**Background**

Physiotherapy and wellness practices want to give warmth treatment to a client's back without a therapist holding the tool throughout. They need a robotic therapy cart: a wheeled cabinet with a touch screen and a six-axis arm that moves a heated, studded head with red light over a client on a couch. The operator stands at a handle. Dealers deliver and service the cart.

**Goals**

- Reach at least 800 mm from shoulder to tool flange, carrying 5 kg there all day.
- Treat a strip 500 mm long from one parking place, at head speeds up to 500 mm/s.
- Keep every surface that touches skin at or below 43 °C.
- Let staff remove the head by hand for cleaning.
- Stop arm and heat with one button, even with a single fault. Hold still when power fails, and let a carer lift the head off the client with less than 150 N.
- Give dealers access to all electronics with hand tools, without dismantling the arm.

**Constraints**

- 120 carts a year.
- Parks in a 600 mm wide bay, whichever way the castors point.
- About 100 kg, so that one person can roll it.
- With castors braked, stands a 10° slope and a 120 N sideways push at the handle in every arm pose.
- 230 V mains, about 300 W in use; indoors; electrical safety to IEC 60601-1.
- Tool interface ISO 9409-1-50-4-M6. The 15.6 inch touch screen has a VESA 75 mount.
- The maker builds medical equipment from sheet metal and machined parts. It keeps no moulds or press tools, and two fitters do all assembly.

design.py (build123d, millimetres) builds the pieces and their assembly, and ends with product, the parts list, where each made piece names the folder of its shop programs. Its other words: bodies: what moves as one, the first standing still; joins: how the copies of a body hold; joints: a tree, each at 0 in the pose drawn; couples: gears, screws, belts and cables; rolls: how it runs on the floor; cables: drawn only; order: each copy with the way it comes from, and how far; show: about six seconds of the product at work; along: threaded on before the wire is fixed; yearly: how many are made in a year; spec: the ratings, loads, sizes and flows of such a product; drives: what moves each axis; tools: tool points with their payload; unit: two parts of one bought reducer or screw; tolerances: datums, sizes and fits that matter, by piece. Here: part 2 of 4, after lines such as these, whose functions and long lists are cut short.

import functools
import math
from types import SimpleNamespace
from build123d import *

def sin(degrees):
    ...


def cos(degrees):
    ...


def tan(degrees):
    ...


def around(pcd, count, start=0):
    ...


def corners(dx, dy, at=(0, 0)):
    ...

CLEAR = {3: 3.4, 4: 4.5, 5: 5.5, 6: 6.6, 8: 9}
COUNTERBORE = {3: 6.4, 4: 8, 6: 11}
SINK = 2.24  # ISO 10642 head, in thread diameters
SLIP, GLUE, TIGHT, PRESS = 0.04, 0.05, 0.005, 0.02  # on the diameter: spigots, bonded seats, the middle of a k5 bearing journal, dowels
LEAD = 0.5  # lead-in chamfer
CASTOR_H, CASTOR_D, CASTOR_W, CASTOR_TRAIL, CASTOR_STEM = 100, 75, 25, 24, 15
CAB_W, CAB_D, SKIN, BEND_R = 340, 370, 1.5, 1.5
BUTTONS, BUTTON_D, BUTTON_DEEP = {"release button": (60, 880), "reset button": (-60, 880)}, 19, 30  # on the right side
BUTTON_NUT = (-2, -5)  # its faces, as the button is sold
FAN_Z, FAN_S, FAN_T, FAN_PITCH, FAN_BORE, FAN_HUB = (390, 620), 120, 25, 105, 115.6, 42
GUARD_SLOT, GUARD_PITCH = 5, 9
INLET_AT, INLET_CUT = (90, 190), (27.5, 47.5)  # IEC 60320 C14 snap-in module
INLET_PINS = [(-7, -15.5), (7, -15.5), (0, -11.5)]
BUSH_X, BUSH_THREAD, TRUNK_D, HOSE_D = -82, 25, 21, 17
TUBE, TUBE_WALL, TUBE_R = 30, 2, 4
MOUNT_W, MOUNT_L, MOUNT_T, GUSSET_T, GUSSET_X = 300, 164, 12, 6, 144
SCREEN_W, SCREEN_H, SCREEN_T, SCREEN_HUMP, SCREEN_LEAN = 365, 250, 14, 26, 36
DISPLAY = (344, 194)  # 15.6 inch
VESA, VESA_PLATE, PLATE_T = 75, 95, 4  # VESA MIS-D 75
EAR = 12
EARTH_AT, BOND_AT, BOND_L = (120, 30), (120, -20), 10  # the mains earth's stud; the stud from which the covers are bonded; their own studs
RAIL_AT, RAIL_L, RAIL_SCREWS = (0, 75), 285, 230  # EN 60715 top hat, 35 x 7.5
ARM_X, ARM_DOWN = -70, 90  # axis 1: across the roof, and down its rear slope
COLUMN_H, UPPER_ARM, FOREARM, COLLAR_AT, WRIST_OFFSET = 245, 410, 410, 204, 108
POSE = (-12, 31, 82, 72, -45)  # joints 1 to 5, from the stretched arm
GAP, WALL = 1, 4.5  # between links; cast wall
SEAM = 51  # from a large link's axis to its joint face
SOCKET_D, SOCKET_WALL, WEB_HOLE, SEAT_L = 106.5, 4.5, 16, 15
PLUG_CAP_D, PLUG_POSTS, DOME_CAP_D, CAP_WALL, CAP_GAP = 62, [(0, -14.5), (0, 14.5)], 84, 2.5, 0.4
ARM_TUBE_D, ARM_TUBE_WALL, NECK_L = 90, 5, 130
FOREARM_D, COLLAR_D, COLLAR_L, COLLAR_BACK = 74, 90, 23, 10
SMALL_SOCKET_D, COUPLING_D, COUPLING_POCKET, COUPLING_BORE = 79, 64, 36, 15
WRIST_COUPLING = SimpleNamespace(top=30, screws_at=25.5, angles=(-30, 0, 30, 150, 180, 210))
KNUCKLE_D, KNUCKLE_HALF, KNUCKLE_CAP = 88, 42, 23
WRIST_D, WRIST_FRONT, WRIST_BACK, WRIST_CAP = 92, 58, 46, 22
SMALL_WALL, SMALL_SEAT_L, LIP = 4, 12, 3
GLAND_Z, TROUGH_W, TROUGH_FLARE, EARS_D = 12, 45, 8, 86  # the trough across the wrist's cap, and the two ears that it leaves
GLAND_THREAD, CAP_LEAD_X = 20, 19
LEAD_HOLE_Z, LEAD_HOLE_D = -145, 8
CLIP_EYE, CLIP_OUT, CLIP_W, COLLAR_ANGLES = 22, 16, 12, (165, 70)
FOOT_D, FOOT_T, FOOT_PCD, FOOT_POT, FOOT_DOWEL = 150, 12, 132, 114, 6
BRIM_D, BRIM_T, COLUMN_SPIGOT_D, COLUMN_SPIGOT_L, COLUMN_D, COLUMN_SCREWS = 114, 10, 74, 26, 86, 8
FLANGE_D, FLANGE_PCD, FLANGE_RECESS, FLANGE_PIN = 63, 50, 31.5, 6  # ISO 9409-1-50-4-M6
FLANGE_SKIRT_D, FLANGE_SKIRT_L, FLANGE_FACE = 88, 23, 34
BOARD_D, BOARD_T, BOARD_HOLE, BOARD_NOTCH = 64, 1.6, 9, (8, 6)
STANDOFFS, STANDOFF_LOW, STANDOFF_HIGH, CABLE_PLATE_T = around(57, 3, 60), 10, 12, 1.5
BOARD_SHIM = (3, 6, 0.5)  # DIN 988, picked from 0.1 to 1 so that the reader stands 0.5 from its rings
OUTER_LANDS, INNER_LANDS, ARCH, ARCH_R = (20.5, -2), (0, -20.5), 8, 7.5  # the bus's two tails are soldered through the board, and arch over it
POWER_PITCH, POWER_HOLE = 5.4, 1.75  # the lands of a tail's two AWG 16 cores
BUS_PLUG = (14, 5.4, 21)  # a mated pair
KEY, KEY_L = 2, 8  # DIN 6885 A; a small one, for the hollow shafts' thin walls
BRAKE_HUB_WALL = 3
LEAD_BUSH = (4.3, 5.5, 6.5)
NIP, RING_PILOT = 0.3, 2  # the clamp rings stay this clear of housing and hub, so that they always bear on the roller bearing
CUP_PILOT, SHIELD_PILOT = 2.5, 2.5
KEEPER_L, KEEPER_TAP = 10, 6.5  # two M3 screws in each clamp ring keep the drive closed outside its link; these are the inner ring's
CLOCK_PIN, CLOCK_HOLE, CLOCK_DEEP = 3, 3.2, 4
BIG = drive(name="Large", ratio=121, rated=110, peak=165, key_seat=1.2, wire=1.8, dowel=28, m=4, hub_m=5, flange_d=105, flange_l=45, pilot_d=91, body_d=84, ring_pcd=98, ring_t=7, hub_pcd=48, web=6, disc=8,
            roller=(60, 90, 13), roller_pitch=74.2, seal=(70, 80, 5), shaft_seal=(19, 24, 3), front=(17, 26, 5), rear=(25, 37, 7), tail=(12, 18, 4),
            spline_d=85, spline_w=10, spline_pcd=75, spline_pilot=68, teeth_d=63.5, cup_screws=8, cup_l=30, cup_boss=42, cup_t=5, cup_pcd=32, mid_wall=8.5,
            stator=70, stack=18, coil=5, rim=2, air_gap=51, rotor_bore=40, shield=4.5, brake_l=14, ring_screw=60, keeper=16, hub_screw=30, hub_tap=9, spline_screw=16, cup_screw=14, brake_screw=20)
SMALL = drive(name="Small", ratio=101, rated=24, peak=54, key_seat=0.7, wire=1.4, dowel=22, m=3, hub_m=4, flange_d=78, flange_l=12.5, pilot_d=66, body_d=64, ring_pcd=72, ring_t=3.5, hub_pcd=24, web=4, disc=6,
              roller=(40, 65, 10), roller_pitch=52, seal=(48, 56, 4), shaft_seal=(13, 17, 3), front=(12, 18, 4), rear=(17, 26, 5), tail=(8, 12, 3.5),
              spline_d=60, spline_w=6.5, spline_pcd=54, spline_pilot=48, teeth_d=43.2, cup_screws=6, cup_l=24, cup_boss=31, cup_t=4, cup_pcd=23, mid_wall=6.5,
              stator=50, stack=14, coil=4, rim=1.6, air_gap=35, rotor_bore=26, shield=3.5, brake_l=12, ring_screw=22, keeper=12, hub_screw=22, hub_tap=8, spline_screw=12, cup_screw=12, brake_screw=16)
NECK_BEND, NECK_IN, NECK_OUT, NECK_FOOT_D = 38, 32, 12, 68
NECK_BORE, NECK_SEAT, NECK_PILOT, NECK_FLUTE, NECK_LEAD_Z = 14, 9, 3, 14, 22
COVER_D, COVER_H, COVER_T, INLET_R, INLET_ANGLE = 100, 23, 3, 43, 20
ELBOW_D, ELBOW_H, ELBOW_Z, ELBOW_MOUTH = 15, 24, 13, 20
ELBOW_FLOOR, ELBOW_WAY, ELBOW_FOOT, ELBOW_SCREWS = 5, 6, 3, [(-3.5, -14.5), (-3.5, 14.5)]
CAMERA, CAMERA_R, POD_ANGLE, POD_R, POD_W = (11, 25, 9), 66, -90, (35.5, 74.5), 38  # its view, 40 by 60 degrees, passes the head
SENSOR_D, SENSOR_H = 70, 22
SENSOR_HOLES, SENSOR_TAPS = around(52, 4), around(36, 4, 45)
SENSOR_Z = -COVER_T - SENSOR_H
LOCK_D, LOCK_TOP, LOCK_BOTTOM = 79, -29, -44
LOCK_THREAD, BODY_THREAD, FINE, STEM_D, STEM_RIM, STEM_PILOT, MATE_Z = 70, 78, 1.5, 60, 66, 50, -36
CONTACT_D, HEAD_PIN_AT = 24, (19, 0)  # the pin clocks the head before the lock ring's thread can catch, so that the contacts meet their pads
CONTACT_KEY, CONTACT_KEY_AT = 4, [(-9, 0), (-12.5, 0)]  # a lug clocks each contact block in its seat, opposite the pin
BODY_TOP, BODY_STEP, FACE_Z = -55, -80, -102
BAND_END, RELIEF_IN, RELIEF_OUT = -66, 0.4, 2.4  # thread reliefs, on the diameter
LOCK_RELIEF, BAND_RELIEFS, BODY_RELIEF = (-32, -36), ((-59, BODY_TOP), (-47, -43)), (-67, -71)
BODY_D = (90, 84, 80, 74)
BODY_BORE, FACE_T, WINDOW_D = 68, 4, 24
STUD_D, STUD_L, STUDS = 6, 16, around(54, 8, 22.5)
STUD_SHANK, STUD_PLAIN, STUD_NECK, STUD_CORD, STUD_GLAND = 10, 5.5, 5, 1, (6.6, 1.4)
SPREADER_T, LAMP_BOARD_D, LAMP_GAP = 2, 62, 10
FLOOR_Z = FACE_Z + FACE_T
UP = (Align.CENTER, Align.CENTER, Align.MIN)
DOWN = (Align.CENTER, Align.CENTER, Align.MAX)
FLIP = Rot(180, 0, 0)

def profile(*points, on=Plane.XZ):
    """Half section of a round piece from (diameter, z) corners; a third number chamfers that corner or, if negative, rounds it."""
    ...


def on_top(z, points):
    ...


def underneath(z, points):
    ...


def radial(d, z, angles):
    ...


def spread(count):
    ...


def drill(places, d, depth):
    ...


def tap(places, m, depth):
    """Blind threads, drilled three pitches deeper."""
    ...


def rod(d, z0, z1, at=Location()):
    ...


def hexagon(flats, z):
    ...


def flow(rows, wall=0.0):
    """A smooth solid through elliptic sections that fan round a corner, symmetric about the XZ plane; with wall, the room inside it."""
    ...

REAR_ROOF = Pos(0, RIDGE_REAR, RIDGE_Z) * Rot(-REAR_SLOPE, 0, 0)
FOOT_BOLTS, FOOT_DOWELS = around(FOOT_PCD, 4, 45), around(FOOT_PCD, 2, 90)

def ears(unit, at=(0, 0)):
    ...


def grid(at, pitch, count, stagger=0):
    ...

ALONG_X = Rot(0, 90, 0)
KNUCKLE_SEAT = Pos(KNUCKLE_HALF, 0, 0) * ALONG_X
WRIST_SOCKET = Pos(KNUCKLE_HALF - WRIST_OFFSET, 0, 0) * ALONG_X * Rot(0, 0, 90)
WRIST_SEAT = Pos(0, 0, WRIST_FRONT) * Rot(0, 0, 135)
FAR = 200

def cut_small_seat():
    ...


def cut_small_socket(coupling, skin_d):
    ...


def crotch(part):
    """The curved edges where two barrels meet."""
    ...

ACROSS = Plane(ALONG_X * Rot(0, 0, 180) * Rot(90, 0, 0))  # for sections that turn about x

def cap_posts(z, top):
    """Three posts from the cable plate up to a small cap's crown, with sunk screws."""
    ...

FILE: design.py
def make_knuckle_cap():
    lip = KNUCKLE_D - 2 * SMALL_WALL - 2
    with BuildPart() as cap:
        revolve(profile((lip - 3, -LIP), (lip, -LIP, LEAD), (lip, 0), (KNUCKLE_D, 0), (KNUCKLE_D, KNUCKLE_CAP, -17), (0, KNUCKLE_CAP), (0, KNUCKLE_CAP - 2), (KNUCKLE_D - 4, KNUCKLE_CAP - 2, -15), (KNUCKLE_D - 4, 2), (lip - 3, 2)), Axis.Z)
        cap_posts(-SMALL.back_z - 2 * KNUCKLE_HALF, KNUCKLE_CAP)
        with Locations((lip / 2 + 1, 0, 2)):
            Box(7, 24, LIP + 2, align=(Align.MAX, Align.CENTER, Align.MAX), mode=Mode.SUBTRACT)  # way for the bus
    return cap.part


@functools.cache
def wrist_body():
    x = KNUCKLE_HALF + GAP - WRIST_OFFSET
    with BuildPart() as body:
        add(rod(WRIST_D, -WRIST_BACK - 5, WRIST_FRONT))
        revolve(profile((0, x), (KNUCKLE_D, x), (KNUCKLE_D, 0), (0, 0), on=ACROSS), Axis.X)
        fillet(crotch(body), 3)
        drill([Pos(0, 0, -WRIST_BACK)], FAR, 10)
    return body.part


@functools.cache
def wrist_room():
    x, barrel, seat, z = KNUCKLE_HALF - WRIST_OFFSET, WRIST_D - 2 * SMALL_WALL, SMALL.pilot_d - 3, WRIST_FRONT - SMALL_SEAT_L
    with BuildPart() as room:
        revolve(profile((0, -WRIST_BACK - 5), (barrel, -WRIST_BACK - 5), (barrel, z, -3), (seat, z), (seat, WRIST_FRONT + 5), (0, WRIST_FRONT + 5)), Axis.Z)
        revolve(profile((0, x), (COUPLING_D + 12, x), (COUPLING_D + 12, x + WRIST_COUPLING.top, -2), (0, x + WRIST_COUPLING.top), on=ACROSS), Axis.X, mode=Mode.SUBTRACT)
        revolve(profile((0, x - 5), (SMALL_SOCKET_D - 4, x - 5), (SMALL_SOCKET_D - 4, x + SMALL.link_z - 3, -3), (COUPLING_D - 4, x + SMALL.link_z - 3), (COUPLING_D - 4, 0), (0, 0), on=ACROSS), Axis.X)
    return room.part


def make_wrist_housing():
    with BuildPart() as housing:
        add(wrist_body())
        add(wrist_room(), mode=Mode.SUBTRACT)
        with Locations(WRIST_SOCKET):
            cut_small_socket(WRIST_COUPLING, KNUCKLE_D)
        with Locations(WRIST_SEAT):
            cut_small_seat()
    return housing.part


def trough(wall=0.0):
    with BuildSketch(Plane.XZ) as section:
        with Locations((0, GLAND_Z - wall)):
            half, flare = TROUGH_W / 2 + wall, WRIST_CAP * tan(TROUGH_FLARE)
            Polygon((-half, 0), (half, 0), (half + flare, WRIST_CAP), (-half - flare, WRIST_CAP), align=None)
    return section.sketch


def make_wrist_cap():
    """The camera's hose and lead come in between its two ears."""
    lip, step = WRIST_D - 2 * SMALL_WALL - 2, GLAND_Z + 2
    with BuildPart() as room:
        revolve(profile((0, -LIP), (lip - 3, -LIP), (lip - 3, 2), (WRIST_D - 2 * CAP_WALL, 2), (WRIST_D - 2 * CAP_WALL, step - CAP_WALL), (EARS_D - 2 * CAP_WALL, step - CAP_WALL),
                        (EARS_D - 2 * CAP_WALL, WRIST_CAP - CAP_WALL, 1), (0, WRIST_CAP - CAP_WALL)), Axis.Z)
        extrude(trough(CAP_WALL), WRIST_D, both=True, mode=Mode.SUBTRACT)
    with BuildPart() as cap:
        revolve(profile((0, -LIP), (lip, -LIP, LEAD), (lip, 0), (WRIST_D, 0), (WRIST_D, step, -1.5), (EARS_D, step), (EARS_D, WRIST_CAP, 2), (0, WRIST_CAP)), Axis.Z)
        add(room.part, mode=Mode.SUBTRACT)
        cap_posts(-SMALL.back_z - WRIST_FRONT - WRIST_BACK, WRIST_CAP)
        extrude(trough(), WRIST_D, both=True, mode=Mode.SUBTRACT)
        drill([Pos(0, 0, GLAND_Z)], GLAND_THREAD + 0.6, CAP_WALL)
        drill([Pos(CAP_LEAD_X, 0, GLAND_Z)], LEAD_BUSH[1], CAP_WALL)
    return cap.part


def make_hose_clip():
    """A saddle for a 90 mm tube with an eye; the screw goes in through the eye's mouth."""
    with BuildPart() as clip:
        with BuildSketch(Plane.YZ):
            Rectangle(18, 16)
            with Locations((0, CLIP_OUT)):
                Circle(CLIP_EYE / 2 + 2.5)
                Circle(CLIP_EYE / 2, mode=Mode.SUBTRACT)
                Rectangle(12, CLIP_EYE, align=(Align.CENTER, Align.MIN), mode=Mode.SUBTRACT)
            with Locations((0, -COLLAR_D / 2)):
                Circle(COLLAR_D / 2, mode=Mode.SUBTRACT)
        extrude(amount=CLIP_W / 2, both=True)
        drill([Pos(0, 0, 2)], CLEAR[4], 5)
        drill([Pos(0, 0, 2) * FLIP], 8.2, 6)
    return clip.part


def make_arm_foot():
    seat, end = -BIG.ring_top, -BIG.ring_top - SEAT_L
    with BuildPart() as foot:
        revolve(profile((BIG.pilot_d, end, LEAD), (FOOT_POT, end, 1), (FOOT_POT, -FOOT_T), (FOOT_D, -FOOT_T, LEAD), (FOOT_D, 0, 1), (SOCKET_D, 0, LEAD), (SOCKET_D, seat), (BIG.pilot_d, seat, LEAD)), Axis.Z)
        drill(on_top(0, FOOT_BOLTS), CLEAR[8], FOOT_T)
        drill(on_top(0, FOOT_DOWELS), FOOT_DOWEL + 0.1, FOOT_T)
        drill(on_top(seat, BIG.ring_holes), BIG.m, SEAT_L)
        drill(on_top(seat, BIG.clock_hole), CLOCK_HOLE, SEAT_L)
    return foot.part


def cut_hub_holes(s):
    drill(on_top(s.web_top, s.hub_holes), CLEAR[s.hub_m], s.web)
    drill(on_top(s.web_top, [s.dowel_hole]), s.hub_m + 0.1, s.web)


COLUMN_SPIGOT_HOLES = radial(COLUMN_SPIGOT_D, BIG.link_z + BRIM_T + 17, spread(COLUMN_SCREWS))


def make_column_spigot():
    s, brim, d = BIG, BIG.link_z + BRIM_T, COLUMN_SPIGOT_D - SLIP
    with BuildPart() as spigot:
        revolve(profile((WEB_HOLE, s.inner_top), (s.seal[0], s.inner_top), (s.seal[0], s.link_z, LEAD), (BRIM_D, s.link_z, LEAD), (BRIM_D, s.link_z + 3), (COLUMN_D + 1, brim), (d, brim), (d, brim + COLUMN_SPIGOT_L, 1),
                        (59, brim + COLUMN_SPIGOT_L, LEAD), (59, s.web_top), (WEB_HOLE, s.web_top, 1)), Axis.Z)
        cut_hub_holes(s)
        drill(COLUMN_SPIGOT_HOLES, 5, 10)
    return spigot.part


def make_coupling(coupling):
    """Takes a small drive's output to the next link, which slides over it"""
    s, d = SMALL, COUPLING_D - SLIP
    with BuildPart() as disc:
        revolve(profile((COUPLING_BORE, s.inner_top), (s.seal[0], s.inner_top), (s.seal[0], s.link_z, LEAD), (d, s.link_z, LEAD), (d, coupling.top, 0.8), (COUPLING_POCKET, coupling.top, LEAD),
                        (COUPLING_POCKET, s.web_top), (COUPLING_BORE, s.web_top, LEAD)), Axis.Z)
        cut_hub_holes(s)
        tap(radial(COUPLING_D, coupling.screws_at, coupling.angles), 4, 10)
    return disc.part


FLANGE_SCREWS, FLANGE_PIN_AT = around(FLANGE_PCD, 4, 45), (FLANGE_PCD / 2, 0)


def make_tool_flange():
    s = SMALL
    with BuildPart() as flange:
        revolve(profile((10, s.inner_top), (s.seal[0], s.inner_top), (s.seal[0], s.link_z, LEAD), (SMALL_SOCKET_D, s.link_z), (SMALL_SOCKET_D, GAP, LEAD), (FLANGE_SKIRT_D, GAP, LEAD), (FLANGE_SKIRT_D, FLANGE_SKIRT_L, 2),
                        (FLANGE_D, FLANGE_SKIRT_L), (FLANGE_D, FLANGE_FACE, LEAD), (FLANGE_RECESS, FLANGE_FACE, LEAD), (FLANGE_RECESS, s.web_top), (10, s.web_top, 1)), Axis.Z)
        cut_hub_holes(s)
        tap(on_top(FLANGE_FACE, FLANGE_SCREWS), 6, 15)
        drill(on_top(FLANGE_FACE, [FLANGE_PIN_AT]), FLANGE_PIN - PRESS, 7)
    return flange.part


# ================================================================ tool
NECK_END = Pos(0, 0, NECK_IN) * Rot(0, -NECK_BEND, 0) * Pos(0, 0, NECK_OUT)
NECK_LEAD = radial(NECK_FOOT_D, NECK_LEAD_Z, [-POD_ANGLE])[0]


@functools.cache
def neck_skin():
    """Circles along a curve from the tool flange to the head, and on past both faces."""
    end, rows = NECK_END.position, []
    for k in range(-2, 12):
        t = min(max(k / 10, 0), 1)
        r, a, past = (FLANGE_D + t * (NECK_FOOT_D - FLANGE_D)) / 2, t * NECK_BEND, 4.5 * (k - 10 * t)
        x, z = t * t * end.X - past * sin(a), 2 * t * (1 - t) * NECK_IN * 0.8 + t * t * end.Z + past * cos(a)
        rows.append((x - r * cos(a), z - r * sin(a), x + r * cos(a), z + r * sin(a), r))
    return flow(rows)


def make_neck():
    with BuildPart() as neck:
        add(neck_skin())
        drill([Pos(), NECK_END * FLIP], 80, 15)
        revolve(profile((0, -NECK_PILOT), (FLANGE_RECESS - SLIP, -NECK_PILOT, LEAD), (FLANGE_RECESS - SLIP, 0), (0, 0)), Axis.Z)
        Hole(NECK_BORE / 2)
        drill(on_top(NECK_SEAT, FLANGE_SCREWS), CLEAR[6], NECK_SEAT)
        drill(underneath(NECK_SEAT, FLANGE_SCREWS[1:3]), COUNTERBORE[6], FAR)
        with BuildSketch(Plane.XY.offset(NECK_SEAT)):  # on the outside of the bend the screws sit in open flutes
            with PolarLocations(FLANGE_PCD / 2 + NECK_FLUTE / 2, 2, -45, 180):
                SlotCenterToCenter(NECK_FLUTE, COUNTERBORE[6])
        extrude(amount=FAR, mode=Mode.SUBTRACT)
        drill(underneath(0, [FLANGE_PIN_AT]), FLANGE_PIN + 0.1, 7)
        drill([NECK_LEAD], LEAD_BUSH[1], NECK_FOOT_D / 2)
        with Locations(NECK_END):
            tap(on_top(0, SENSOR_HOLES), 4, 9)
    return neck.part


HOSE_INLET = Rot(0, 0, INLET_ANGLE) * Pos(INLET_R, 0, 0)
HOSE_INLET_SCREWS = [HOSE_INLET * p for p in on_top(0, ELBOW_SCREWS)]
POD, POD_HOLES = Rot(0, 0, POD_ANGLE), [(INLET_R + x, y) for x, y in ELBOW_SCREWS]
COVER_SCREWS = HOSE_INLET_SCREWS + [POD * p for p in on_top(0, POD_HOLES)]
POD_LEAD = Pos(CAMERA_R, (NECK_LEAD_Z - NECK_IN) * sin(NECK_BEND), ELBOW_FOOT)


def make_sensor_cover():
    bore = COVER_D - 2 * COVER_T
    with BuildPart() as cover:
        revolve(profile((30, 0), (30, -COVER_T), (bore, -COVER_T), (bore, -COVER_H, LEAD), (COVER_D, -COVER_H, -1.5), (COVER_D, 0, -2)), Axis.Z)
        drill(on_top(0, SENSOR_HOLES), CLEAR[4], COVER_T)
        drill([HOSE_INLET], ELBOW_WAY, COVER_T)
        drill(COVER_SCREWS, CLEAR[3], COVER_T)
    return cover.part


def make_camera_pod():
    """Hangs over the sensor cover's rim, and holds the camera facing the client"""
    with BuildPart() as pod:
        with BuildSketch(Plane.XY.offset(ELBOW_FOOT)), Locations((sum(POD_R) / 2, 0)):
            RectangleRounded(POD_R[1] - POD_R[0], POD_W, 4)
        extrude(amount=-ELBOW_FOOT - COVER_H)
        chamfer(pod.edges().filter_by(Plane.XY), LEAD)
        drill([Pos()], COVER_D + 2 * CAP_GAP, COVER_H)
        with Locations((CAMERA_R, 0, -COVER_H)):
            Box(CAMERA[0] + 0.4, CAMERA[1] + 0.4, CAMERA[2], align=UP, mode=Mode.SUBTRACT)
            Box(CAMERA[0] - 3, CAMERA[1] - 4, COVER_H - CAP_WALL, align=UP, mode=Mode.SUBTRACT)  # room for the plugs
        drill([POD_LEAD], LEAD_BUSH[1], ELBOW_FOOT + CAP_WALL)
        drill(on_top(ELBOW_FOOT, POD_HOLES), CLEAR[3], ELBOW_FOOT)
    return pod.part


def make_hose_elbow():
    """Stands on the sensor cover with two screws; the hose is bonded in, and two beads bite into it."""
    bore, along = HOSE_D + 0.4, Pos(0, 0, ELBOW_Z) * ALONG_X
    beads = [(d, x + dx) for x in (ELBOW_MOUTH - 4, ELBOW_MOUTH - 9) for d, dx in ((bore, 1.5), (HOSE_D - 0.6, 0), (bore, 0))]
    with BuildPart() as elbow:
        with BuildSketch():
            SlotCenterPoint((ELBOW_SCREWS[0][0], 0), ELBOW_SCREWS[0], 8)
        extrude(amount=ELBOW_FOOT)
        revolve(profile((0, 0), (ELBOW_D, 0), (ELBOW_D, ELBOW_H, -5), (0, ELBOW_H), on=Plane.YZ), Axis.Z)
        add(rod(HOSE_D + 4.4, ELBOW_FLOOR - 3, ELBOW_MOUTH, along))
        revolve(profile((0, ELBOW_FLOOR), (0, ELBOW_MOUTH), (bore + 1, ELBOW_MOUTH), (bore, ELBOW_MOUTH - 1), *beads, (bore, ELBOW_FLOOR), on=Plane(along * Rot(90, 0, 0))), Axis((0, 0, ELBOW_Z), (1, 0, 0)), mode=Mode.SUBTRACT)
        add(rod(ELBOW_WAY + 3, -ELBOW_WAY / 2 - 0.5, ELBOW_FLOOR, along), mode=Mode.SUBTRACT)
        drill([Pos(0, 0, ELBOW_Z)], ELBOW_WAY, ELBOW_Z)
        drill(on_top(ELBOW_FOOT, ELBOW_SCREWS), CLEAR[3], ELBOW_FOOT)
    return elbow.part


def contact_key(z, play=0.0):
    with BuildSketch(Plane.XY.offset(z)) as key:
        SlotCenterPoint((Vector(CONTACT_KEY_AT[0]) + CONTACT_KEY_AT[1]) / 2, CONTACT_KEY_AT[1], CONTACT_KEY + play)
    return key.sketch


def make_head_coupling():
    end = MATE_Z - 4
    with BuildPart() as coupling:
        revolve(profile((14, SENSOR_Z), (14, end + 6), (CONTACT_D + 0.1, end + 6), (CONTACT_D + 0.1, end, LEAD), (STEM_PILOT - 0.1, end, 0.8), (STEM_PILOT - 0.1, MATE_Z), (STEM_RIM, MATE_Z, LEAD), (STEM_RIM, LOCK_RELIEF[0], LEAD),
                        (STEM_D, LOCK_RELIEF[0]), (STEM_D, SENSOR_Z, LEAD)), Axis.Z)
        drill(on_top(SENSOR_Z, SENSOR_TAPS), CLEAR[4], 20)
        drill(underneath(end, SENSOR_TAPS), COUNTERBORE[4], 5)
        drill(underneath(end, [HEAD_PIN_AT]), 4 - PRESS, 7)
        extrude(contact_key(end, 0.1), 6, mode=Mode.SUBTRACT)
    return coupling.part


def make_lock_ring():
    with BuildPart() as ring:
        revolve(profile((STEM_D + 0.6, LOCK_TOP, LEAD), (STEM_D + 0.6, LOCK_RELIEF[0], LEAD), *[(LOCK_THREAD + RELIEF_IN, z) for z in LOCK_RELIEF], (LOCK_THREAD, LOCK_RELIEF[1]), (LOCK_THREAD, LOCK_BOTTOM),
                        (LOCK_D, LOCK_BOTTOM, -3), (LOCK_D, LOCK_TOP, -4)), Axis.Z)
    return ring.part


def make_head_band():
    deck = MATE_Z - 4.5
    with BuildPart() as band:
        revolve(profile((STEM_PILOT, MATE_Z, LEAD), (STEM_PILOT, deck), (CONTACT_D + 0.1, deck, LEAD), (CONTACT_D + 0.1, deck - 3), (18, deck - 3), (18, deck - 5), (60, deck - 5), (60, BAND_END, LEAD),
                        (BODY_THREAD, BAND_END, 1), (BODY_THREAD, BAND_RELIEFS[0][0]), *[(BODY_THREAD - RELIEF_OUT, z) for z in BAND_RELIEFS[0]], (BODY_D[0], BODY_TOP), (BODY_D[0], BODY_TOP + 2), (LOCK_D - 3, BAND_RELIEFS[1][0]),
                        *[(LOCK_THREAD - RELIEF_OUT, z) for z in BAND_RELIEFS[1]], (LOCK_THREAD, BAND_RELIEFS[1][1]), (LOCK_THREAD, MATE_Z, 1)), Axis.Z)
        drill(on_top(deck, [HEAD_PIN_AT]), CLEAR[4], 5)
        extrude(contact_key(deck, 0.1), -3, mode=Mode.SUBTRACT)
    return band.part


def make_head_body():
    with BuildPart() as body:
        revolve(profile((WINDOW_D, FACE_Z), (BODY_D[3], FACE_Z, -3), (BODY_D[2], BODY_STEP), (BODY_D[1], BODY_STEP, -1), (BODY_D[0], BODY_TOP - 8), (BODY_D[0], BODY_TOP, LEAD), (BODY_THREAD, BODY_TOP), (BODY_THREAD, BODY_RELIEF[0]),
                        *[(BODY_THREAD + RELIEF_IN, z) for z in BODY_RELIEF], (BODY_BORE + 4, BODY_RELIEF[1]), (BODY_BORE, FLOOR_Z), (WINDOW_D + 4, FLOOR_Z), (WINDOW_D + 4, FLOOR_Z - 2.4), (WINDOW_D, FLOOR_Z - 2.4)), Axis.Z)
        drill(on_top(FLOOR_Z, STUDS), STUD_NECK + 0.1, FACE_T)
        drill(on_top(FLOOR_Z, STUDS), *STUD_GLAND)
    return body.part


def make_head_window():
    with BuildPart() as window:
        revolve(profile((0, FACE_Z), (WINDOW_D - 0.2, FACE_Z, LEAD), (WINDOW_D - 0.2, FLOOR_Z - 1.2), (WINDOW_D + 3.6, FLOOR_Z - 1.2), (WINDOW_D + 3.6, FLOOR_Z), (0, FLOOR_Z)), Axis.Z)
    return window.part


def make_contact_stud():
    """Its nut draws the heat spreader onto the neck's shoulder, metal to metal."""
    with BuildPart() as stud:
        revolve(profile((0, -STUD_L), (STUD_D, -STUD_L, -2.5), (STUD_D, 0), (STUD_NECK, 0), (STUD_NECK, FACE_T, 0.2), (3, FACE_T), (3, STUD_SHANK, 0.4), (0, STUD_SHANK)), Axis.Z)
    return stud.part


def make_heat_spreader():
    with BuildPart() as ring:
        Cylinder(BODY_BORE / 2 - 1, SPREADER_T, align=UP)
        Hole(WINDOW_D / 2)
        drill(on_top(SPREADER_T, STUDS), CLEAR[3], SPREADER_T)
    return ring.part


def make_lamp_board():
    with BuildPart() as board:
        Cylinder(LAMP_BOARD_D / 2, BOARD_T, align=UP)
        drill(on_top(BOARD_T, [(x, -y) for x, y in STUDS[::2]]), 3.2, BOARD_T)
    return board.part


# ================================================================ joint drives
def make_drive_housing(s):
    chamber, floor, coils, seal_z = s.spline_d + 1, s.cup_z + CUP_PILOT, s.stator - 2 * s.rim + 1, s.cup_z - s.shaft_seal[2] - 0.2
    with BuildPart() as housing:
        revolve(profile((s.stator + GLUE, s.end_z, 0.3), (s.body_d, s.end_z, LEAD), (s.body_d, -8), (s.pilot_d - 2 * SLIP, -8, LEAD), (s.pilot_d - 2 * SLIP, 0), (s.flange_d, 0, 0.3), (s.flange_d, s.rim_z, 0.3),
                        (s.roller[1], s.rim_z, LEAD), (s.roller[1], s.roller_z), (chamber, s.roller_z), (chamber, floor), (s.cup_boss, floor, 0.3), (s.cup_boss, s.cup_z),
                        (s.shaft_seal[1], s.cup_z, 0.3), (s.shaft_seal[1], seal_z), (s.shaft_seal[0] + 1, seal_z), (s.shaft_seal[0] + 1, s.wall_z),
                        (coils, s.wall_z), (coils, s.stack_top), (s.stator + GLUE, s.stack_top)), Axis.Z)
        drill(on_top(s.rim_z, s.ring_holes), CLEAR[s.m], s.rim_z)
        tap(on_top(s.rim_z, s.outer_keepers), 3, s.rim_z + s.keeper - s.ring_z + 0.8)
        drill(underneath(0, s.clock_hole), CLOCK_PIN - PRESS, CLOCK_DEEP)
        drill(on_top(s.cup_z, s.cup_holes), s.hub_m, s.mid_wall)
        drill(on_top(s.cup_z, s.cup_pins), s.m - PRESS, s.cup_t)
        tap(underneath(s.end_z, s.brake_holes), 3, 7)
    return housing.part


def make_end_shield(s):
    seat, boss, pilot, top = s.shield_z + s.rear[2], s.rear[1] + 6, s.stator + GLUE, s.end_z + SHIELD_PILOT
    with BuildPart() as shield:
        revolve(profile((s.rear[1], s.shield_z, 0.3), (s.body_d, s.shield_z, LEAD), (s.body_d, s.end_z, LEAD), (pilot, s.end_z), (pilot, top, 0.3), (boss, top), (boss, seat + 2, LEAD),
                        (s.rear[1] - 3, seat + 2), (s.rear[1] - 3, seat), (s.rear[1], seat)), Axis.Z)
        drill(on_top(s.end_z, s.brake_holes), CLEAR[3], s.shield)
        drill(underneath(s.shield_z, [(0, s.lead_r)]), LEAD_BUSH[1], 10)
    return shield.part


def make_motor_shaft(s, stock=0):
    """The journals, the brake's seat, the tail bearing's bore and the seal's hardened land are ground; stock is what the lathe leaves on them."""
    nose, collar, cam = s.front_z + s.front[2], s.stack_top + 2, s.cam_z
    bore, shoulder, rear, front = s.tail[0] + 1, s.shield_z + s.rear[2], s.rear[0] + TIGHT + stock, s.front[0] + TIGHT + stock
    tail, seat, land = s.tail[1] - stock, s.rear[0] - 1 + stock, s.shaft_seal[0] + stock
    with BuildPart() as shaft:
        revolve(profile((tail, s.tail_z, 0.3), (seat, s.tail_z, 0.3), (seat, s.shield_z + 0.2), (rear, s.shield_z + 0.7), (rear, shoulder), (s.rear[0] + 2.6, shoulder),
                        (s.rear[0] + 2.6, s.stack_z - 2), (s.rotor_bore - GLUE, s.stack_z - 2, LEAD), (s.rotor_bore - GLUE, collar), (s.rotor_bore + 3, collar), (s.rotor_bore + 3, s.land[0]), (land, s.land[0]),
                        (land, s.land[1]), ((land + s.front[0]) / 2 + 0.1, cam),  # the cone leads the seal's lip on
                        (front, cam), (front, nose, 0.3), (bore, nose), (bore, s.tail_z + s.tail[2] + 1), (s.tail[1] - 1.4, s.tail_z + s.tail[2] + 1),
                        (s.tail[1] - 1.4, s.tail_z + s.tail[2]), (tail, s.tail_z + s.tail[2])), Axis.Z)
        with BuildSketch(*[Plane(key) for key in s.keys]):
            SlotOverall(KEY_L, KEY)
        extrude(amount=KEY, mode=Mode.SUBTRACT)
    return shaft.part


def make_output_flange(s):
    floor, face = s.front_z + s.front[2] + 0.5, s.roller_z - 0.5
    with BuildPart() as flange:
        revolve(profile((s.spline_pilot, s.spline_top, 0.3), (s.spline_d, s.spline_top, LEAD), (s.spline_d, face, LEAD), (s.seal[0], face), (s.seal[0] - 1, s.roller_z), (s.roller[0], s.roller_z), (s.roller[0], s.hub_top, LEAD),
                        (s.tail[0] + GLUE, s.hub_top, LEAD), (s.tail[0] + GLUE, floor, 0.3), (s.front[1], floor), (s.front[1], s.front_z, 0.3), (s.spline_pilot, s.front_z)), Axis.Z)
        drill(on_top(face, s.spline_holes), s.m, s.disc)
        tap(on_top(s.hub_top, s.hub_holes), s.hub_m, s.hub_tap)
        tap(on_top(s.hub_top, s.inner_keepers), 3, KEEPER_TAP)
        drill(on_top(s.hub_top, [s.dowel_hole]), s.hub_m - PRESS, s.hub_m + 2)
    return flange.part


def make_outer_ring(s):
    """Its rim centres it on the roller bearing."""
    step, rim = s.ring_z, s.flange_l - RING_PILOT
    with BuildPart() as ring:
        revolve(profile((s.seal[1] - 2, s.flange_l), (s.roller[1] + SLIP, s.flange_l), (s.roller[1] + SLIP, rim, 0.3), (s.flange_d, rim, 0.3), (s.flange_d, step, 0.3), (s.seal[1] + 7, step),
                        (s.seal[1] + 7, s.ring_top, LEAD), (s.seal[1], s.ring_top, LEAD), (s.seal[1], s.ring_top - s.seal[2]), (s.seal[1] - 2, s.ring_top - s.seal[2])), Axis.Z)
        drill(on_top(step, s.ring_holes), CLEAR[s.m], step - rim)
        drill(on_top(step, s.outer_keepers), CLEAR[3], step - rim)
    return ring.part


def make_inner_ring(s):
    low, d = s.hub_top + NIP, s.seal[0] - SLIP
    with BuildPart() as ring:
        revolve(profile((s.hub_pcd - 12, low, LEAD), (s.roller[0] - SLIP, low, LEAD), (s.roller[0] - SLIP, s.flange_l), (d, s.flange_l, LEAD), (d, s.inner_top, LEAD), (s.hub_pcd - 12, s.inner_top, LEAD)), Axis.Z)
        drill(on_top(s.inner_top, s.hub_holes), CLEAR[s.hub_m], s.inner_top - low)
        drill(on_top(s.inner_top, [s.dowel_hole]), s.hub_m + 0.1, s.inner_top - low)
        drill(on_top(s.inner_top, s.inner_keepers), CLEAR[3], s.inner_top - low)
        drill(on_top(s.inner_top, s.inner_keepers), COUNTERBORE[3], s.inner_top - s.keeper_z)
    return ring.part


def make_cup_washer(s):
    with BuildPart() as washer:
        Cylinder(s.cup_boss / 2 + 0.5, 2, align=UP)
        Hole(s.shaft_seal[0] / 2 + 0.5)
        drill(on_top(2, s.cup_holes), CLEAR[s.hub_m], 2)
    return washer.part


def make_centre_tube(s):
    with BuildPart() as tube:
        revolve(profile((s.tail[0] - 2, s.code_z), (s.tail[0], s.code_z), (s.tail[0], s.hub_top), (s.tail[0] - 2, s.hub_top)), Axis.Z)
    return tube.part


def make_drive_board():
    """Lies upside down in the drive, its parts toward the cap; the notch passes the motor's and the brake's leads."""
    with BuildPart() as board:
        with BuildSketch():
            Circle(BOARD_D / 2)
            with Locations((0, -BOARD_D / 2)):
                RectangleRounded(BOARD_NOTCH[0], 2 * BOARD_NOTCH[1], 2, mode=Mode.SUBTRACT)
        extrude(amount=BOARD_T)
        Hole(BOARD_HOLE / 2)
        drill(on_top(BOARD_T, STANDOFFS), 3.2, BOARD_T)
        for off in (-POWER_PITCH / 2, POWER_PITCH / 2):
            drill(on_top(BOARD_T, [(OUTER_LANDS[0], off - OUTER_LANDS[1]), (INNER_LANDS[0] + off, -INNER_LANDS[1])]), POWER_HOLE, BOARD_T)
    return board.part


def make_cable_plate():
    with BuildPart() as plate:
        with BuildSketch():
            Circle(13)
            for x, y in STANDOFFS:
                SlotCenterPoint((x / 2, y / 2), (x, y), 7)
            with PolarLocations(8, 3):
                SlotOverall(6, 2.5, rotation=90, mode=Mode.SUBTRACT)  # for the ties
        extrude(amount=CABLE_PLATE_T)
        Hole(4)  # for the camera's leads
        drill(on_top(CABLE_PLATE_T, STANDOFFS), CLEAR[3], CABLE_PLATE_T)
    return plate.part


# ================================================================ bought: gears, motors, brakes, encoders, bearings, seals
def ring(bore, d, z0, z1, edge=0.4):
    with BuildPart() as part:
        revolve(profile((bore, z0, edge), (d, z0, edge), (d, z1, edge), (bore, z1, edge)), Axis.Z)
    return part.part


def cut_keyway(key):
    with Locations(key):
        Box(4 * KEY_L, KEY, KEY + 0.15, align=UP, mode=Mode.SUBTRACT)

def make_circular_spline(s):
    z, bore, pilot = s.spline_top, s.teeth_d + 0.1, s.spline_pilot - 0.02
    with BuildPart() as spline:
        revolve(profile((bore, z - s.spline_w), (s.spline_d, z - s.spline_w, 0.2), (s.spline_d, z, LEAD), (pilot, z), (pilot, z + 2, 0.3), (bore, z + 2)), Axis.Z)
        drill(on_top(z, s.spline_holes), CLEAR[s.m], s.spline_w)
    return spline.part


def make_flexspline(s):
    d, z, teeth, bore, boss, web = s.teeth_d - 0.4, s.cup_z, s.spline_top - s.spline_w, s.shaft_seal[0] + 1, s.cup_boss - 0.01, s.cup_z + CUP_PILOT + 0.7
    with BuildPart() as cup:
        revolve(profile((bore, z), (boss, z, 0.3), (boss, web), (d - 0.8, web, -2), (d - 0.8, teeth - 1), (d, teeth), (d, s.spline_top), (d - 1.5, s.spline_top),
                        (d - 1.5, web + 0.6, -1.6), (s.cup_boss, web + 0.6), (s.cup_boss, z + s.cup_t), (bore, z + s.cup_t)), Axis.Z)
        drill(on_top(z + s.cup_t, s.cup_holes), CLEAR[s.hub_m], s.cup_t)
        drill(on_top(z + s.cup_t, s.cup_pins), s.m - PRESS, s.cup_t)
    return cup.part


def make_wave_generator(s):
    d, low, top, bore = s.teeth_d - 2.1, s.cam_z, s.spline_top - 0.3, s.front[0] - 0.02
    with BuildPart() as cam:
        revolve(profile((bore, low, 0.1), (d, low, LEAD), (d, top, LEAD), (d - 3, top), (d - 3, top - 2), (0.8 * d, top - 2), (0.8 * d, top), (s.front[0] + 1.8, top), (s.front[0] + 1.8, s.front_z), (bore, s.front_z)), Axis.Z)
        cut_keyway(s.keys[0])
    return cam.part


def make_cable_sleeve(s):
    return ring(s.tail[0] - 2.8, s.tail[0] - 2, s.code_z, s.web_top, 0.1)


def make_stator(s):
    with BuildPart() as stack:
        add(ring(s.air_gap, s.stator, s.stack_z, s.stack_top))
        with Locations((0, 0, s.stack_z)), PolarLocations(s.air_gap / 2, 18, 10):
            Box(2.4, 1.2, s.stack, align=UP, mode=Mode.SUBTRACT)
    return stack.part


def make_windings(s):
    with BuildPart() as coils:
        for z in (s.stack_z - s.coil, s.stack_top):
            add(ring(s.air_gap + 2.6, s.stator - 2 * s.rim, z, z + s.coil, 1))
    return coils.part


def make_rotor(s):
    with BuildPart() as rotor:
        add(ring(s.rotor_bore, s.air_gap - 1.2, s.stack_z - 2, s.stack_top + 2))
        with Locations((0, 0, s.stack_z - 2)), PolarLocations(s.air_gap / 2 - 0.6, 20, 9):
            Box(4, 0.5, s.stack + 4, align=UP, mode=Mode.SUBTRACT)
    return rotor.part


def brake_seat(s):
    return s.end_z + 5 - s.brake_screw


def make_brake_body(s):
    bore, room, z = s.rear[1] - 3, 2 * s.lead_r - 7, s.shield_z
    with BuildPart() as body:
        revolve(profile((bore, s.brake_z), (s.body_d, s.brake_z, LEAD), (s.body_d, z, LEAD), (bore, z), (bore, z - 2), (room, z - 2), (room, z - 4.2), (bore, z - 4.2)), Axis.Z)
        with Locations((0, s.lead_r - LEAD_BUSH[1] / 2, z)):
            Box(8, s.body_d, s.brake_l, align=(Align.CENTER, Align.MIN, Align.MAX), mode=Mode.SUBTRACT)  # way for the leads
        drill(on_top(z, s.brake_holes), CLEAR[3], s.brake_l)
        drill(on_top(brake_seat(s), s.brake_holes), 7.4, s.brake_l)
        drill(underneath(s.brake_z, STANDOFFS), 3, 7)
    return body.part


def make_brake_disc(s):
    """The hub's nose bears on the rear bearing's inner ring only."""
    bore, hub, nose, z = s.rear[0] - 1.03, s.rear[0] - 1 + 2 * BRAKE_HUB_WALL, s.rear[0] + 2.6, s.shield_z
    with BuildPart() as disc:
        revolve(profile((bore, s.brake_z - 1, 0.3), (hub, s.brake_z - 1), (hub, z - 4.1), (2 * s.lead_r - 8, z - 4.1), (2 * s.lead_r - 8, z - 2.1), (hub, z - 2.1), (hub, z - LEAD), (nose, z - LEAD), (nose, z), (bore, z, 0.3)), Axis.Z)
        cut_keyway(s.keys[1])
    return disc.part


CODE_RINGS = (20, 26, 36)  # outside of the output's ring; inside and outside of the motor's


def make_motor_encoder_ring(s):
    bore = s.rear[0] - 1 + GLUE
    with BuildPart() as part:
        revolve(profile((bore, s.brake_z - 1), (bore, s.tail_z), (CODE_RINGS[1], s.tail_z), (CODE_RINGS[1], s.code_z), (CODE_RINGS[2], s.code_z), (CODE_RINGS[2], s.brake_z - 1)), Axis.Z)
    return part.part


def make_output_encoder_ring(s):
    bore = s.tail[0] + GLUE
    with BuildPart() as part:
        revolve(profile((bore, s.code_z), (CODE_RINGS[0], s.code_z), (CODE_RINGS[0], s.tail_z - 1), (bore + 1.2, s.tail_z - 1), (bore + 1.2, s.tail_z), (bore, s.tail_z)), Axis.Z)
    return part.part


READER, READER_AT = (12, 7, 2), (-12, 0)


def make_encoder_reader():
    with BuildPart() as reader:
        Box(*READER[:2], 1, align=UP)
        with GridLocations(7, 0, 2, 1):
            Box(4, 5, READER[2], align=UP)  # one chip for each ring
    return reader.part


def make_roller_outer(s):
    p, mid, h = s.roller_pitch + 0.5, s.roller[2] / 2, 0.27 * s.roller[2]
    with BuildPart() as outer:
        revolve(profile((p, 0), (s.roller[1], 0, 0.6), (s.roller[1], s.roller[2], 0.6), (p, s.roller[2]), (p, mid + h), (p + 2 * h, mid), (p, mid - h)), Axis.Z)
    return outer.part


def make_roller_inner(s):
    p, mid, h = s.roller_pitch, s.roller[2] / 2, 0.27 * s.roller[2]
    with BuildPart() as inner:
        revolve(profile((s.roller[0], 0, 0.6), (p - 0.5, 0), (p - 0.5, mid - h), (p, mid - h), (p + 2 * h, mid), (p, mid + h), (p - 0.5, mid + h), (p - 0.5, s.roller[2]), (s.roller[0], s.roller[2], 0.6)), Axis.Z)
    return inner.part


def make_bearing_inner(size):
    return ring(size[0], size[0] + 0.32 * (size[1] - size[0]), 0, size[2], 0.25)


def make_bearing_outer(size):
    return ring(size[0] + 0.32 * (size[1] - size[0]) + 0.1, size[1], 0, size[2], 0.3)


def make_seal(size):
    bore, d, w = size
    with BuildPart() as seal:
        revolve(profile((d - 1.6, 0), (d, 0, 0.3), (d, w, 0.3), (bore + 0.6, w), (bore, w / 3), (bore + 0.8, w / 4), (bore + 1.6, w - 1), (d - 1.6, w - 1)), Axis.Z)
    return seal.part


# ================================================================ bought: fasteners
CAP_HEAD = {3: (5.5, 2.5), 4: (7, 3), 5: (8.5, 4), 6: (10, 5), 8: (13, 6)}  # ISO 4762 head and key
SMALL_KEY = {3: 2, 4: 2.5, 5: 3}  # ISO 7380 and ISO 10642
NUT = {3: (5.5, 2.4), 4: (7, 3.2), 5: (8, 4.7)}  # ISO 4032
WASHER_T = 1.6  # ISO 7089 M8


def make_cap_screw(m, length):
    head, key = CAP_HEAD[m]
    with BuildPart() as screw:
        revolve(profile((0, -length), (m, -length, 0.1 * m), (m, 0), (head, 0), (head, m, 0.08 * m), (0, m)), Axis.Z)
        extrude(hexagon(key, m), -0.55 * m, mode=Mode.SUBTRACT)
    return screw.part


def make_button_screw(m, length):
    with BuildPart() as screw:
        revolve(profile((0, -length), (m, -length, 0.1 * m), (m, 0), (1.9 * m, 0), (1.9 * m, 0.1 * m), (1.5 * m, 0.36 * m), (0.8 * m, 0.55 * m), (0, 0.55 * m)), Axis.Z)
        extrude(hexagon(SMALL_KEY[m], 0.55 * m), -0.35 * m, mode=Mode.SUBTRACT)
    return screw.part


def make_sunk_screw(m, length):
    with BuildPart() as screw:
        revolve(profile((0, -length), (m, -length, 0.1 * m), (m, (1 - SINK) * m / 2), (SINK * m, 0), (0, 0)), Axis.Z)
        extrude(hexagon(SMALL_KEY[m], 0), -0.44 * m, mode=Mode.SUBTRACT)
    return screw.part


def make_nut(m, flats=None, height=None):
    with BuildPart() as nut:
        extrude(hexagon(flats or NUT[m][0], 0), height or NUT[m][1])
        Hole(m / 2)
    return nut.part


def make_washer():
    with BuildPart() as washer:
        Cylinder(8, WASHER_T, align=UP)
        Hole(4.2)
    return washer.part


def make_board_shim():
    with BuildPart() as shim:
        Cylinder(BOARD_SHIM[1] / 2, BOARD_SHIM[2], align=UP)
        Hole((BOARD_SHIM[0] + 0.1) / 2)
    return shim.part


def make_dowel(d, length):
    with BuildPart() as pin:
        Cylinder(d / 2, length, align=UP)
        chamfer(pin.edges().filter_by(GeomType.CIRCLE), 0.4)
    return pin.part


def make_rivet_nut(n):
    """As sold; setting folds its neck to a collar behind the wall"""
    body = n.hole - 0.1
    with BuildPart() as nut:
        revolve(profile((n.m, -n.deep), (body, -n.deep, 0.4), (body, 0), (body + 1, 0), (body + 1, n.head), (n.neck, n.head), (n.neck, n.threaded - n.deep), (n.m, n.threaded - n.deep)), Axis.Z)
        with Locations((0, 0, -n.deep / 2 - 0.3)), PolarLocations(body / 2, 24):  # straight knurl
            Box(0.3, 0.06 * body, n.deep - 0.6, mode=Mode.SUBTRACT)
    return nut.part


def make_weld_stud():  # ISO 13918 PT
    with BuildPart() as stud:
        revolve(profile((0, 0), (6.5, 0), (6.5, 1), (5, 1), (5, BOND_L, LEAD), (0, BOND_L)), Axis.Z)
    return stud.part


def make_parallel_key():
    with BuildPart() as key:
        with BuildSketch():
            SlotOverall(KEY_L, KEY)
        extrude(amount=KEY)
        chamfer(key.edges().filter_by(Plane.XY), 0.2)
    return key.part


def make_post_plug():
    bore = TUBE - 2 * TUBE_WALL
    with BuildPart() as plug:
        with BuildSketch():
            RectangleRounded(TUBE, TUBE, TUBE_R)
        extrude(amount=4)
        fillet(plug.edges().group_by(Axis.Z)[-1], 1.6)
        Box(bore - 2.4, bore - 2.4, 13, align=DOWN)
        with BuildSketch(*[Plane.XY.offset(-2.8 * k) for k in range(1, 5)]):
            RectangleRounded(bore, bore, TUBE_R - TUBE_WALL)
        extrude(amount=0.9)
        Box(bore - 5.6, bore - 5.6, 13, align=DOWN, mode=Mode.SUBTRACT)
    return plug.part


def make_standoff(length, stud=6):
    with BuildPart() as standoff:
        extrude(hexagon(5.5, 0), length)
        if stud:
            Cylinder(1.5, stud, align=DOWN)
        drill([Pos(0, 0, length)], 3, 7 if stud else length)
    return standoff.part


# ================================================================ bought: castors, screen, electrics, head parts
AXLE = (CASTOR_TRAIL, 0, CASTOR_D / 2 - CASTOR_H)


def make_castor_head():
    with BuildPart() as head:
        revolve(profile((0, -9.9), (17, -9.9), (17, -7.9), (12, -7.9), (12, -5), (44, -5), (44, 0, -2.5), (12, 0), (12, CASTOR_STEM, 1), (0, CASTOR_STEM)), Axis.Z)
    return head.part


def make_castor_fork():
    top, sheet, room = -5.2, 2.5, CASTOR_W + 4
    with BuildPart() as fork:
        with BuildSketch(Plane.XY.offset(top)):
            Circle(22)
            Rectangle(31, room + 2 * sheet)
        extrude(amount=-sheet)
        with BuildSketch(*[Plane.XZ.offset(side * (room + sheet) / 2) for side in (-1, 1)]):
            Polygon((-15.5, top), (AXLE[0] - 8, AXLE[2] - 6), (AXLE[0] + 9, AXLE[2] + 4), (15.5, top), align=None)
            with Locations(AXLE[::2]):
                Circle(10.4)
        extrude(amount=sheet / 2, both=True)
        with BuildSketch(Plane.XZ):  # brake pedal, released
            with Locations(AXLE[::2]):
                Circle(CASTOR_D / 2 + 4.5)
                Circle(CASTOR_D / 2 + 2, mode=Mode.SUBTRACT)
                with Locations((0, CASTOR_D / 2)):
                    Rectangle(40, 22, mode=Mode.INTERSECT)
            with Locations((AXLE[0] + 49.5, AXLE[2] + 33)):
                Rectangle(31, 3, align=(Align.MAX, Align.MIN))
        extrude(amount=room / 2, both=True)
        with Locations(Pos(AXLE) * Rot(90, 0, 0)):
            Cylinder(6.8, room + 2 * sheet + 6)
            Cylinder(6.8, room, mode=Mode.SUBTRACT)
            Cylinder(4, room)
        Cylinder(6.1, 16, mode=Mode.SUBTRACT)
    return fork.part


def make_castor_wheel():
    with BuildPart() as wheel:
        with Locations(Pos(AXLE) * Rot(90, 0, 0)):
            Cylinder(CASTOR_D / 2, CASTOR_W)
            fillet(wheel.edges().filter_by(GeomType.CIRCLE), 5)
            Cylinder(28, CASTOR_W, mode=Mode.SUBTRACT)
            Cylinder(28, CASTOR_W / 2)
            Cylinder(9, CASTOR_W + 3.6)
            Cylinder(4.1, 2 * CASTOR_W, mode=Mode.SUBTRACT)
    return wheel.part


def make_screen_housing():
    with BuildPart() as housing:
        with BuildSketch():
            RectangleRounded(SCREEN_W, SCREEN_H, 12)
        extrude(amount=-SCREEN_T)
        fillet(housing.edges().group_by(Axis.Z)[0], 4)
        with BuildSketch(Plane.XY.offset(-SCREEN_T)):
            RectangleRounded(240, 150, 20)
        extrude(amount=SCREEN_T - SCREEN_HUMP)
        fillet(housing.edges().group_by(Axis.Z)[0], 8)
        with BuildSketch():
            RectangleRounded(SCREEN_W - 6, SCREEN_H - 6, 9)
        extrude(amount=-3, mode=Mode.SUBTRACT)
        drill(underneath(-SCREEN_HUMP, corners(VESA, VESA)), 4, 8)
        with Locations((0, 0, -SCREEN_HUMP)):
            Box(13, 7, 12, mode=Mode.SUBTRACT)  # USB-C socket for power, video and touch
    return housing.part


def make_screen_bezel():
    with BuildPart() as bezel:
        with BuildSketch():
            RectangleRounded(SCREEN_W - 6, SCREEN_H - 6, 9)
        extrude(amount=-3)
        Box(DISPLAY[0] + 3, DISPLAY[1] + 3, 2, align=DOWN, mode=Mode.SUBTRACT)
    return bezel.part


def make_screen_display():
    with BuildPart() as display:
        Box(*DISPLAY, 2, align=DOWN)
    return display.part


def make_stop_body():
    with BuildPart() as body:
        revolve(profile((0, -13), (22, -13), (22, 0), (29.5, 0), (29.5, 7, -1.2), (18.3, 7), (18.3, 1), (0, 1)), Axis.Z)
    return body.part


def make_stop_head():
    with BuildPart() as head:
        revolve(profile((0, 5), (18, 5), (18, 11.5), (30, 11.5, -1.5), (30, 22, -7), (0, 22)), Axis.Z)
    return head.part


def make_stop_contacts():
    with BuildPart() as contacts:
        with Locations((0, 0, -13)):
            Box(29.5, 29.5, 6, align=DOWN)
        with Locations((0, 0, -19)), GridLocations(10, 0, 2, 1):
            Box(9.7, 38, 28, align=DOWN)
        drill(underneath(-47, corners(10, 28)), 6.5, 2)
    return contacts.part


def make_button_body():
    with BuildPart() as body:
        revolve(profile((0, -BUTTON_DEEP), (BUTTON_D - 2, -BUTTON_DEEP), (BUTTON_D - 2, -16), (BUTTON_D, -16), (BUTTON_D, 0), (22, 0), (22, 2, 0.8), (14.7, 2), (14.7, -3.1), (0, -3.1)), Axis.Z)
        with Locations((0, 0, -BUTTON_DEEP)), GridLocations(4.75, 0, 3, 1):
            Box(0.5, 2.8, 7, align=DOWN)  # tabs
    return body.part


def make_button_head():
    with BuildPart() as head:
        revolve(profile((0, -0.5), (14.5, -0.5), (14.5, 2.3, -0.25), (0, 2.3)), Axis.Z)
    return head.part


def make_button_nut():
    with BuildPart() as nut:
        extrude(hexagon(22, BUTTON_NUT[1]), BUTTON_NUT[0] - BUTTON_NUT[1])
        drill(HERE, BUTTON_D + 0.08, BUTTON_DEEP)
    return nut.part


def make_bus_plug():
    with BuildPart() as plug:
        with BuildSketch():
            SlotOverall(*BUS_PLUG[:2])
        extrude(amount=BUS_PLUG[2] / 2, both=True)
        chamfer(plug.edges().filter_by(Plane.XY), 0.3)
    return plug.part


def make_foot_gasket():
    """A strip round the arm's foot, drawn as the roof squeezes it, from 15 high"""
    return ring(FOOT_D, MOUNT_L, -FOOT_T, -SKIN)


def supply_terminal(s, k):
    """Top of a supply's terminal screw: live, neutral, earth, then minus and plus."""
    return (s.size[0] / 2 - 8.5, 3 - s.size[1] / 2 + (k + 0.5) * 9.5, s.size[2] - 10.5)


def make_power_supply(s):
    length, width, height = s.size
    with BuildPart() as supply:
        Box(length, width, 1.5, align=UP)
        with Locations((-8.5, 0, 0)):
            Box(length - 17, width, height, align=UP)
        with Locations((length / 2 - 9.5, 3 - width / 2 + s.ends * 9.5 / 2, 0)):
            Box(15, s.ends * 9.5, height - 13, align=UP)
            with GridLocations(0, 9.5, 1, s.ends + 1):
                Box(15, 1.5, height - 5, align=UP)
        with Locations(*[supply_terminal(s, k) for k in range(s.ends)]):
            Cylinder(3.3, 2.5, align=DOWN)
        with Locations((-8.5, 0, height)), GridLocations(10, 0, int(length / 10) - 4, 1):
            Box(4, width - 24, 2, mode=Mode.SUBTRACT)  # vents
        drill(underneath(0, corners(*s.holes)), s.m, s.deep + 0.5)
    return supply.part


def make_cased_unit(unit):
    """A finned case with two mounting ears and a row of sockets along its rear side."""
    length, width, height = unit.size
    with BuildPart() as case:
        Box(length, width, height, align=UP)
        fillet(case.edges().filter_by(Axis.Z), 3)
        Box(length + 2 * EAR, width - 20, 2, align=UP)
        with Locations((0, -8, height)), GridLocations(10, 0, int(length / 10) - 1, 1):
            Box(5, width - 26, 6, mode=Mode.SUBTRACT)
        with Locations((0, width / 2 - 9, height)):
            Box(length - 14, 10, 8, align=UP)
        drill(on_top(2, ears(unit)), CLEAR[4], 2)
    return case.part


def make_din_rail():
    with BuildPart() as rail:
        with BuildSketch(Plane.YZ):
            Polygon((0, 0), (13.5, 0), (13.5, 6.5), (17.5, 6.5), (17.5, 7.5), (12.5, 7.5), (12.5, 1), (0, 1), align=None)
            mirror(about=Plane.YZ)
        extrude(amount=RAIL_L / 2, both=True)
        drill(on_top(1, [(-RAIL_SCREWS / 2, 0), (RAIL_SCREWS / 2, 0)]), CLEAR[4], 1)
    return rail.part


def make_rail_unit(size):
    """A stepped case whose foot hooks under both lips of the rail."""
    width, depth, height = size
    with BuildPart() as case:
        with BuildSketch(Plane.YZ):
            Polygon((0, 7.5), (17.6, 7.5), (17.6, 6.45), (16.9, 6.45), (17.9, 3.5), (19.5, 3.5), (19.5, 7.5), (depth / 2, 7.5), (depth / 2, 0.75 * height), (depth / 4, 0.75 * height), (depth / 4, height), (0, height), align=None)
            mirror(about=Plane.YZ)
        extrude(amount=width / 2, both=True)
        drill(on_top(0.75 * height, grid((0, 0), (7, 0.75 * depth), (int(width / 7), 2))), 4.5, 2)
    return case.part


def make_mains_inlet():
    w, h = INLET_CUT
    with BuildPart() as inlet:
        with BuildSketch():
            RectangleRounded(31, 51.5, 2)
        extrude(amount=3)
        with BuildSketch():
            RectangleRounded(w - 0.4, h - 0.4, 2.3)
        extrude(amount=-24)
        with BuildSketch(Plane.XY.offset(3)), Locations((0, -13.5)):
            Polygon((-12.3, -8.3), (12.3, -8.3), (12.3, 3.3), (7.3, 8.3), (-7.3, 8.3), (-12.3, 3.3), align=None)
        extrude(amount=-16.5, mode=Mode.SUBTRACT)
        with Locations(*on_top(-32, INLET_PINS)):
            Box(2, 4, 33.5, align=UP)  # pins and their tabs
        with Locations((0, 0.3, 3)):
            Box(23, 7, 1, align=UP)  # fuse drawer
        with Locations(Pos(0, 14, 3) * Rot(0, -9, 0)):
            Box(17.6, 12.6, 5)  # rocker
        with BuildSketch(Plane.XZ):
            Polygon((w / 2 - 0.5, -SKIN - 0.1), (w / 2 - 0.5, -SKIN - 7), (w / 2 + 0.7, -SKIN - 0.1), align=None)
            mirror(about=Plane.YZ)
        extrude(amount=4, both=True)
    return inlet.part


def make_fan_frame():
    with BuildPart() as frame:
        with BuildSketch(Plane.XY, Plane.XY.offset(FAN_T - 4)):
            RectangleRounded(FAN_S, FAN_S, 6)
        extrude(amount=4)
        Cylinder(FAN_S / 2 - 0.2, FAN_T, align=UP)
        Hole(FAN_BORE / 2)
        Cylinder(FAN_HUB / 2, 3.4, align=UP)
        with PolarLocations(0, 2, angular_range=180):
            Box(FAN_BORE + 1, 4.4, 3.4, align=UP)
        drill(on_top(FAN_T, corners(FAN_PITCH, FAN_PITCH)), 4.3, FAN_T)
    return frame.part


def make_fan_rotor():
    with BuildPart() as rotor:
        add(rod(FAN_HUB, 3.8, FAN_T - 0.5))
        with PolarLocations(FAN_HUB / 2 - 4, 7), Locations(Pos(0, 0, 14) * Rot(40, 0, 0)):
            Box(37, 24, 1.2, align=(Align.MIN, Align.CENTER, Align.CENTER))
    return rotor.part


def make_finger_guard():
    with BuildPart() as guard:
        with BuildSketch():
            RectangleRounded(FAN_S, FAN_S, 6)
            for r in range(56, 27, -7):
                Circle(r, mode=Mode.SUBTRACT)
                Circle(r - GUARD_SLOT)
            with PolarLocations(0, 2, 45, 180):
                Rectangle(FAN_S, 3)
        extrude(amount=2)
        with GridLocations(FAN_PITCH, FAN_PITCH, 2, 2):
            Cylinder(2.18, 4, align=DOWN)  # push pins
    return guard.part


def make_hose_bush(m, hose_d):
    with BuildPart() as bush:
        revolve(profile((m - 8, -9), (m, -9, 0.7), (m, 0), (m + 10, 0), (m + 10, 3, 1), (m + 3, 3), (m + 3, 8, -2), (hose_d + 0.4, 8), (hose_d + 0.4, 1), (m - 8, 1)), Axis.Z)
    return bush.part


def make_bush(bore, d, length):
    return ring(bore, d, 0, length, 0.2)


def make_lead_grommet():
    with BuildPart() as grommet:
        revolve(profile((3.6, -5), (LEAD_HOLE_D, -5, 1), (LEAD_HOLE_D, 0), (14, 0), (12, 6, -2), (3.6, 6)), Axis.Z)
    return grommet.part


def make_camera():
    with BuildPart() as camera:
        Box(*CAMERA, align=DOWN)
        drill(on_top(0, [(0, -7), (0, 7)]), 6, 0.6)
    return camera.part


def make_force_sensor():
    top = -COVER_T
    with BuildPart() as sensor:
        revolve(profile((14, SENSOR_Z), (STEM_D + 2, SENSOR_Z), (STEM_D + 2, SENSOR_Z + 3), (SENSOR_D, SENSOR_Z + 3, LEAD), (SENSOR_D, top, LEAD), (14, top)), Axis.Z)
        drill(on_top(top, SENSOR_HOLES), CLEAR[4], 6)
        drill(on_top(top - 6, SENSOR_HOLES), 8, SENSOR_H)
        drill(underneath(SENSOR_Z, SENSOR_TAPS), 4, 8)
        drill(radial(SENSOR_D, top - 11, [INLET_ANGLE]), 6, SENSOR_D / 2)  # way for the head's lead
    return sensor.part


def make_contact_block(height, pins):
    with BuildPart() as block:
        Cylinder(CONTACT_D / 2, height, align=UP)
        extrude(contact_key(0), height)
        chamfer(block.edges().filter_by(Plane.XY), LEAD)
        with PolarLocations(6, 6):
            Cylinder(1.2, height + pins, align=UP)
    return block.part


def make_heater():
    return ring(WINDOW_D + 2, 45, 0, 1, 0.2)


def make_chip(size):
    with BuildPart() as chip:
        Box(*size, align=UP)
    return chip.part


def make_o_ring(bore, cord):
    with BuildPart() as seal:
        Torus((bore + cord) / 2, cord / 2)
    return seal.part


# ================================================================ places
FOOT_AT = REAR_ROOF * Pos(ARM_X, ARM_DOWN, 0)
COLUMN_AT = FOOT_AT * Rot(0, 0, POSE[0]) * Pos(0, 0, COLUMN_H)
UPPER_AT = COLUMN_AT * Rot(-POSE[1], 0, 0) * Pos(2 * SEAM + GAP, 0, 0)
HOUSINGS_AT = [UPPER_AT * Rot(0, 180, 0), UPPER_AT * Pos(0, 0, UPPER_ARM) * Rot(0, 0, 180)]
TUBE_AT = UPPER_AT * Pos(0, 0, NECK_L)
ELBOW_AT = UPPER_AT * Pos(-2 * SEAM - GAP, 0, UPPER_ARM) * Rot(-POSE[2], 0, 0) * FLIP
FOREARM_AT = ELBOW_AT * FLIP * Rot(0, 0, POSE[3]) * Pos(0, 0, FOREARM)
WRIST_AT = FOREARM_AT * Pos(WRIST_OFFSET, 0, 0) * Rot(POSE[4], 0, 0)
PLUMB = (WRIST_AT.inverse() * Pos(WRIST_AT.position - Vector(0, 0, 1))).position
TOOL_TURN = round(math.degrees(math.atan2(-PLUMB.Y, -PLUMB.X)))  # turns the neck's bend downward
FLANGE_AT = WRIST_AT * Rot(0, 0, TOOL_TURN) * Pos(0, 0, WRIST_FRONT)
NECK_AT = FLANGE_AT * Pos(0, 0, FLANGE_FACE)
HEAD_AT = NECK_AT * NECK_END * FLIP
HOSE_ELBOW_AT = HEAD_AT * HOSE_INLET
KNUCKLE_CAP_AT = FOREARM_AT * KNUCKLE_SEAT * Pos(0, 0, -2 * KNUCKLE_HALF) * FLIP
WRIST_CAP_AT = WRIST_AT * WRIST_SEAT * Pos(0, 0, -WRIST_FRONT - WRIST_BACK) * FLIP
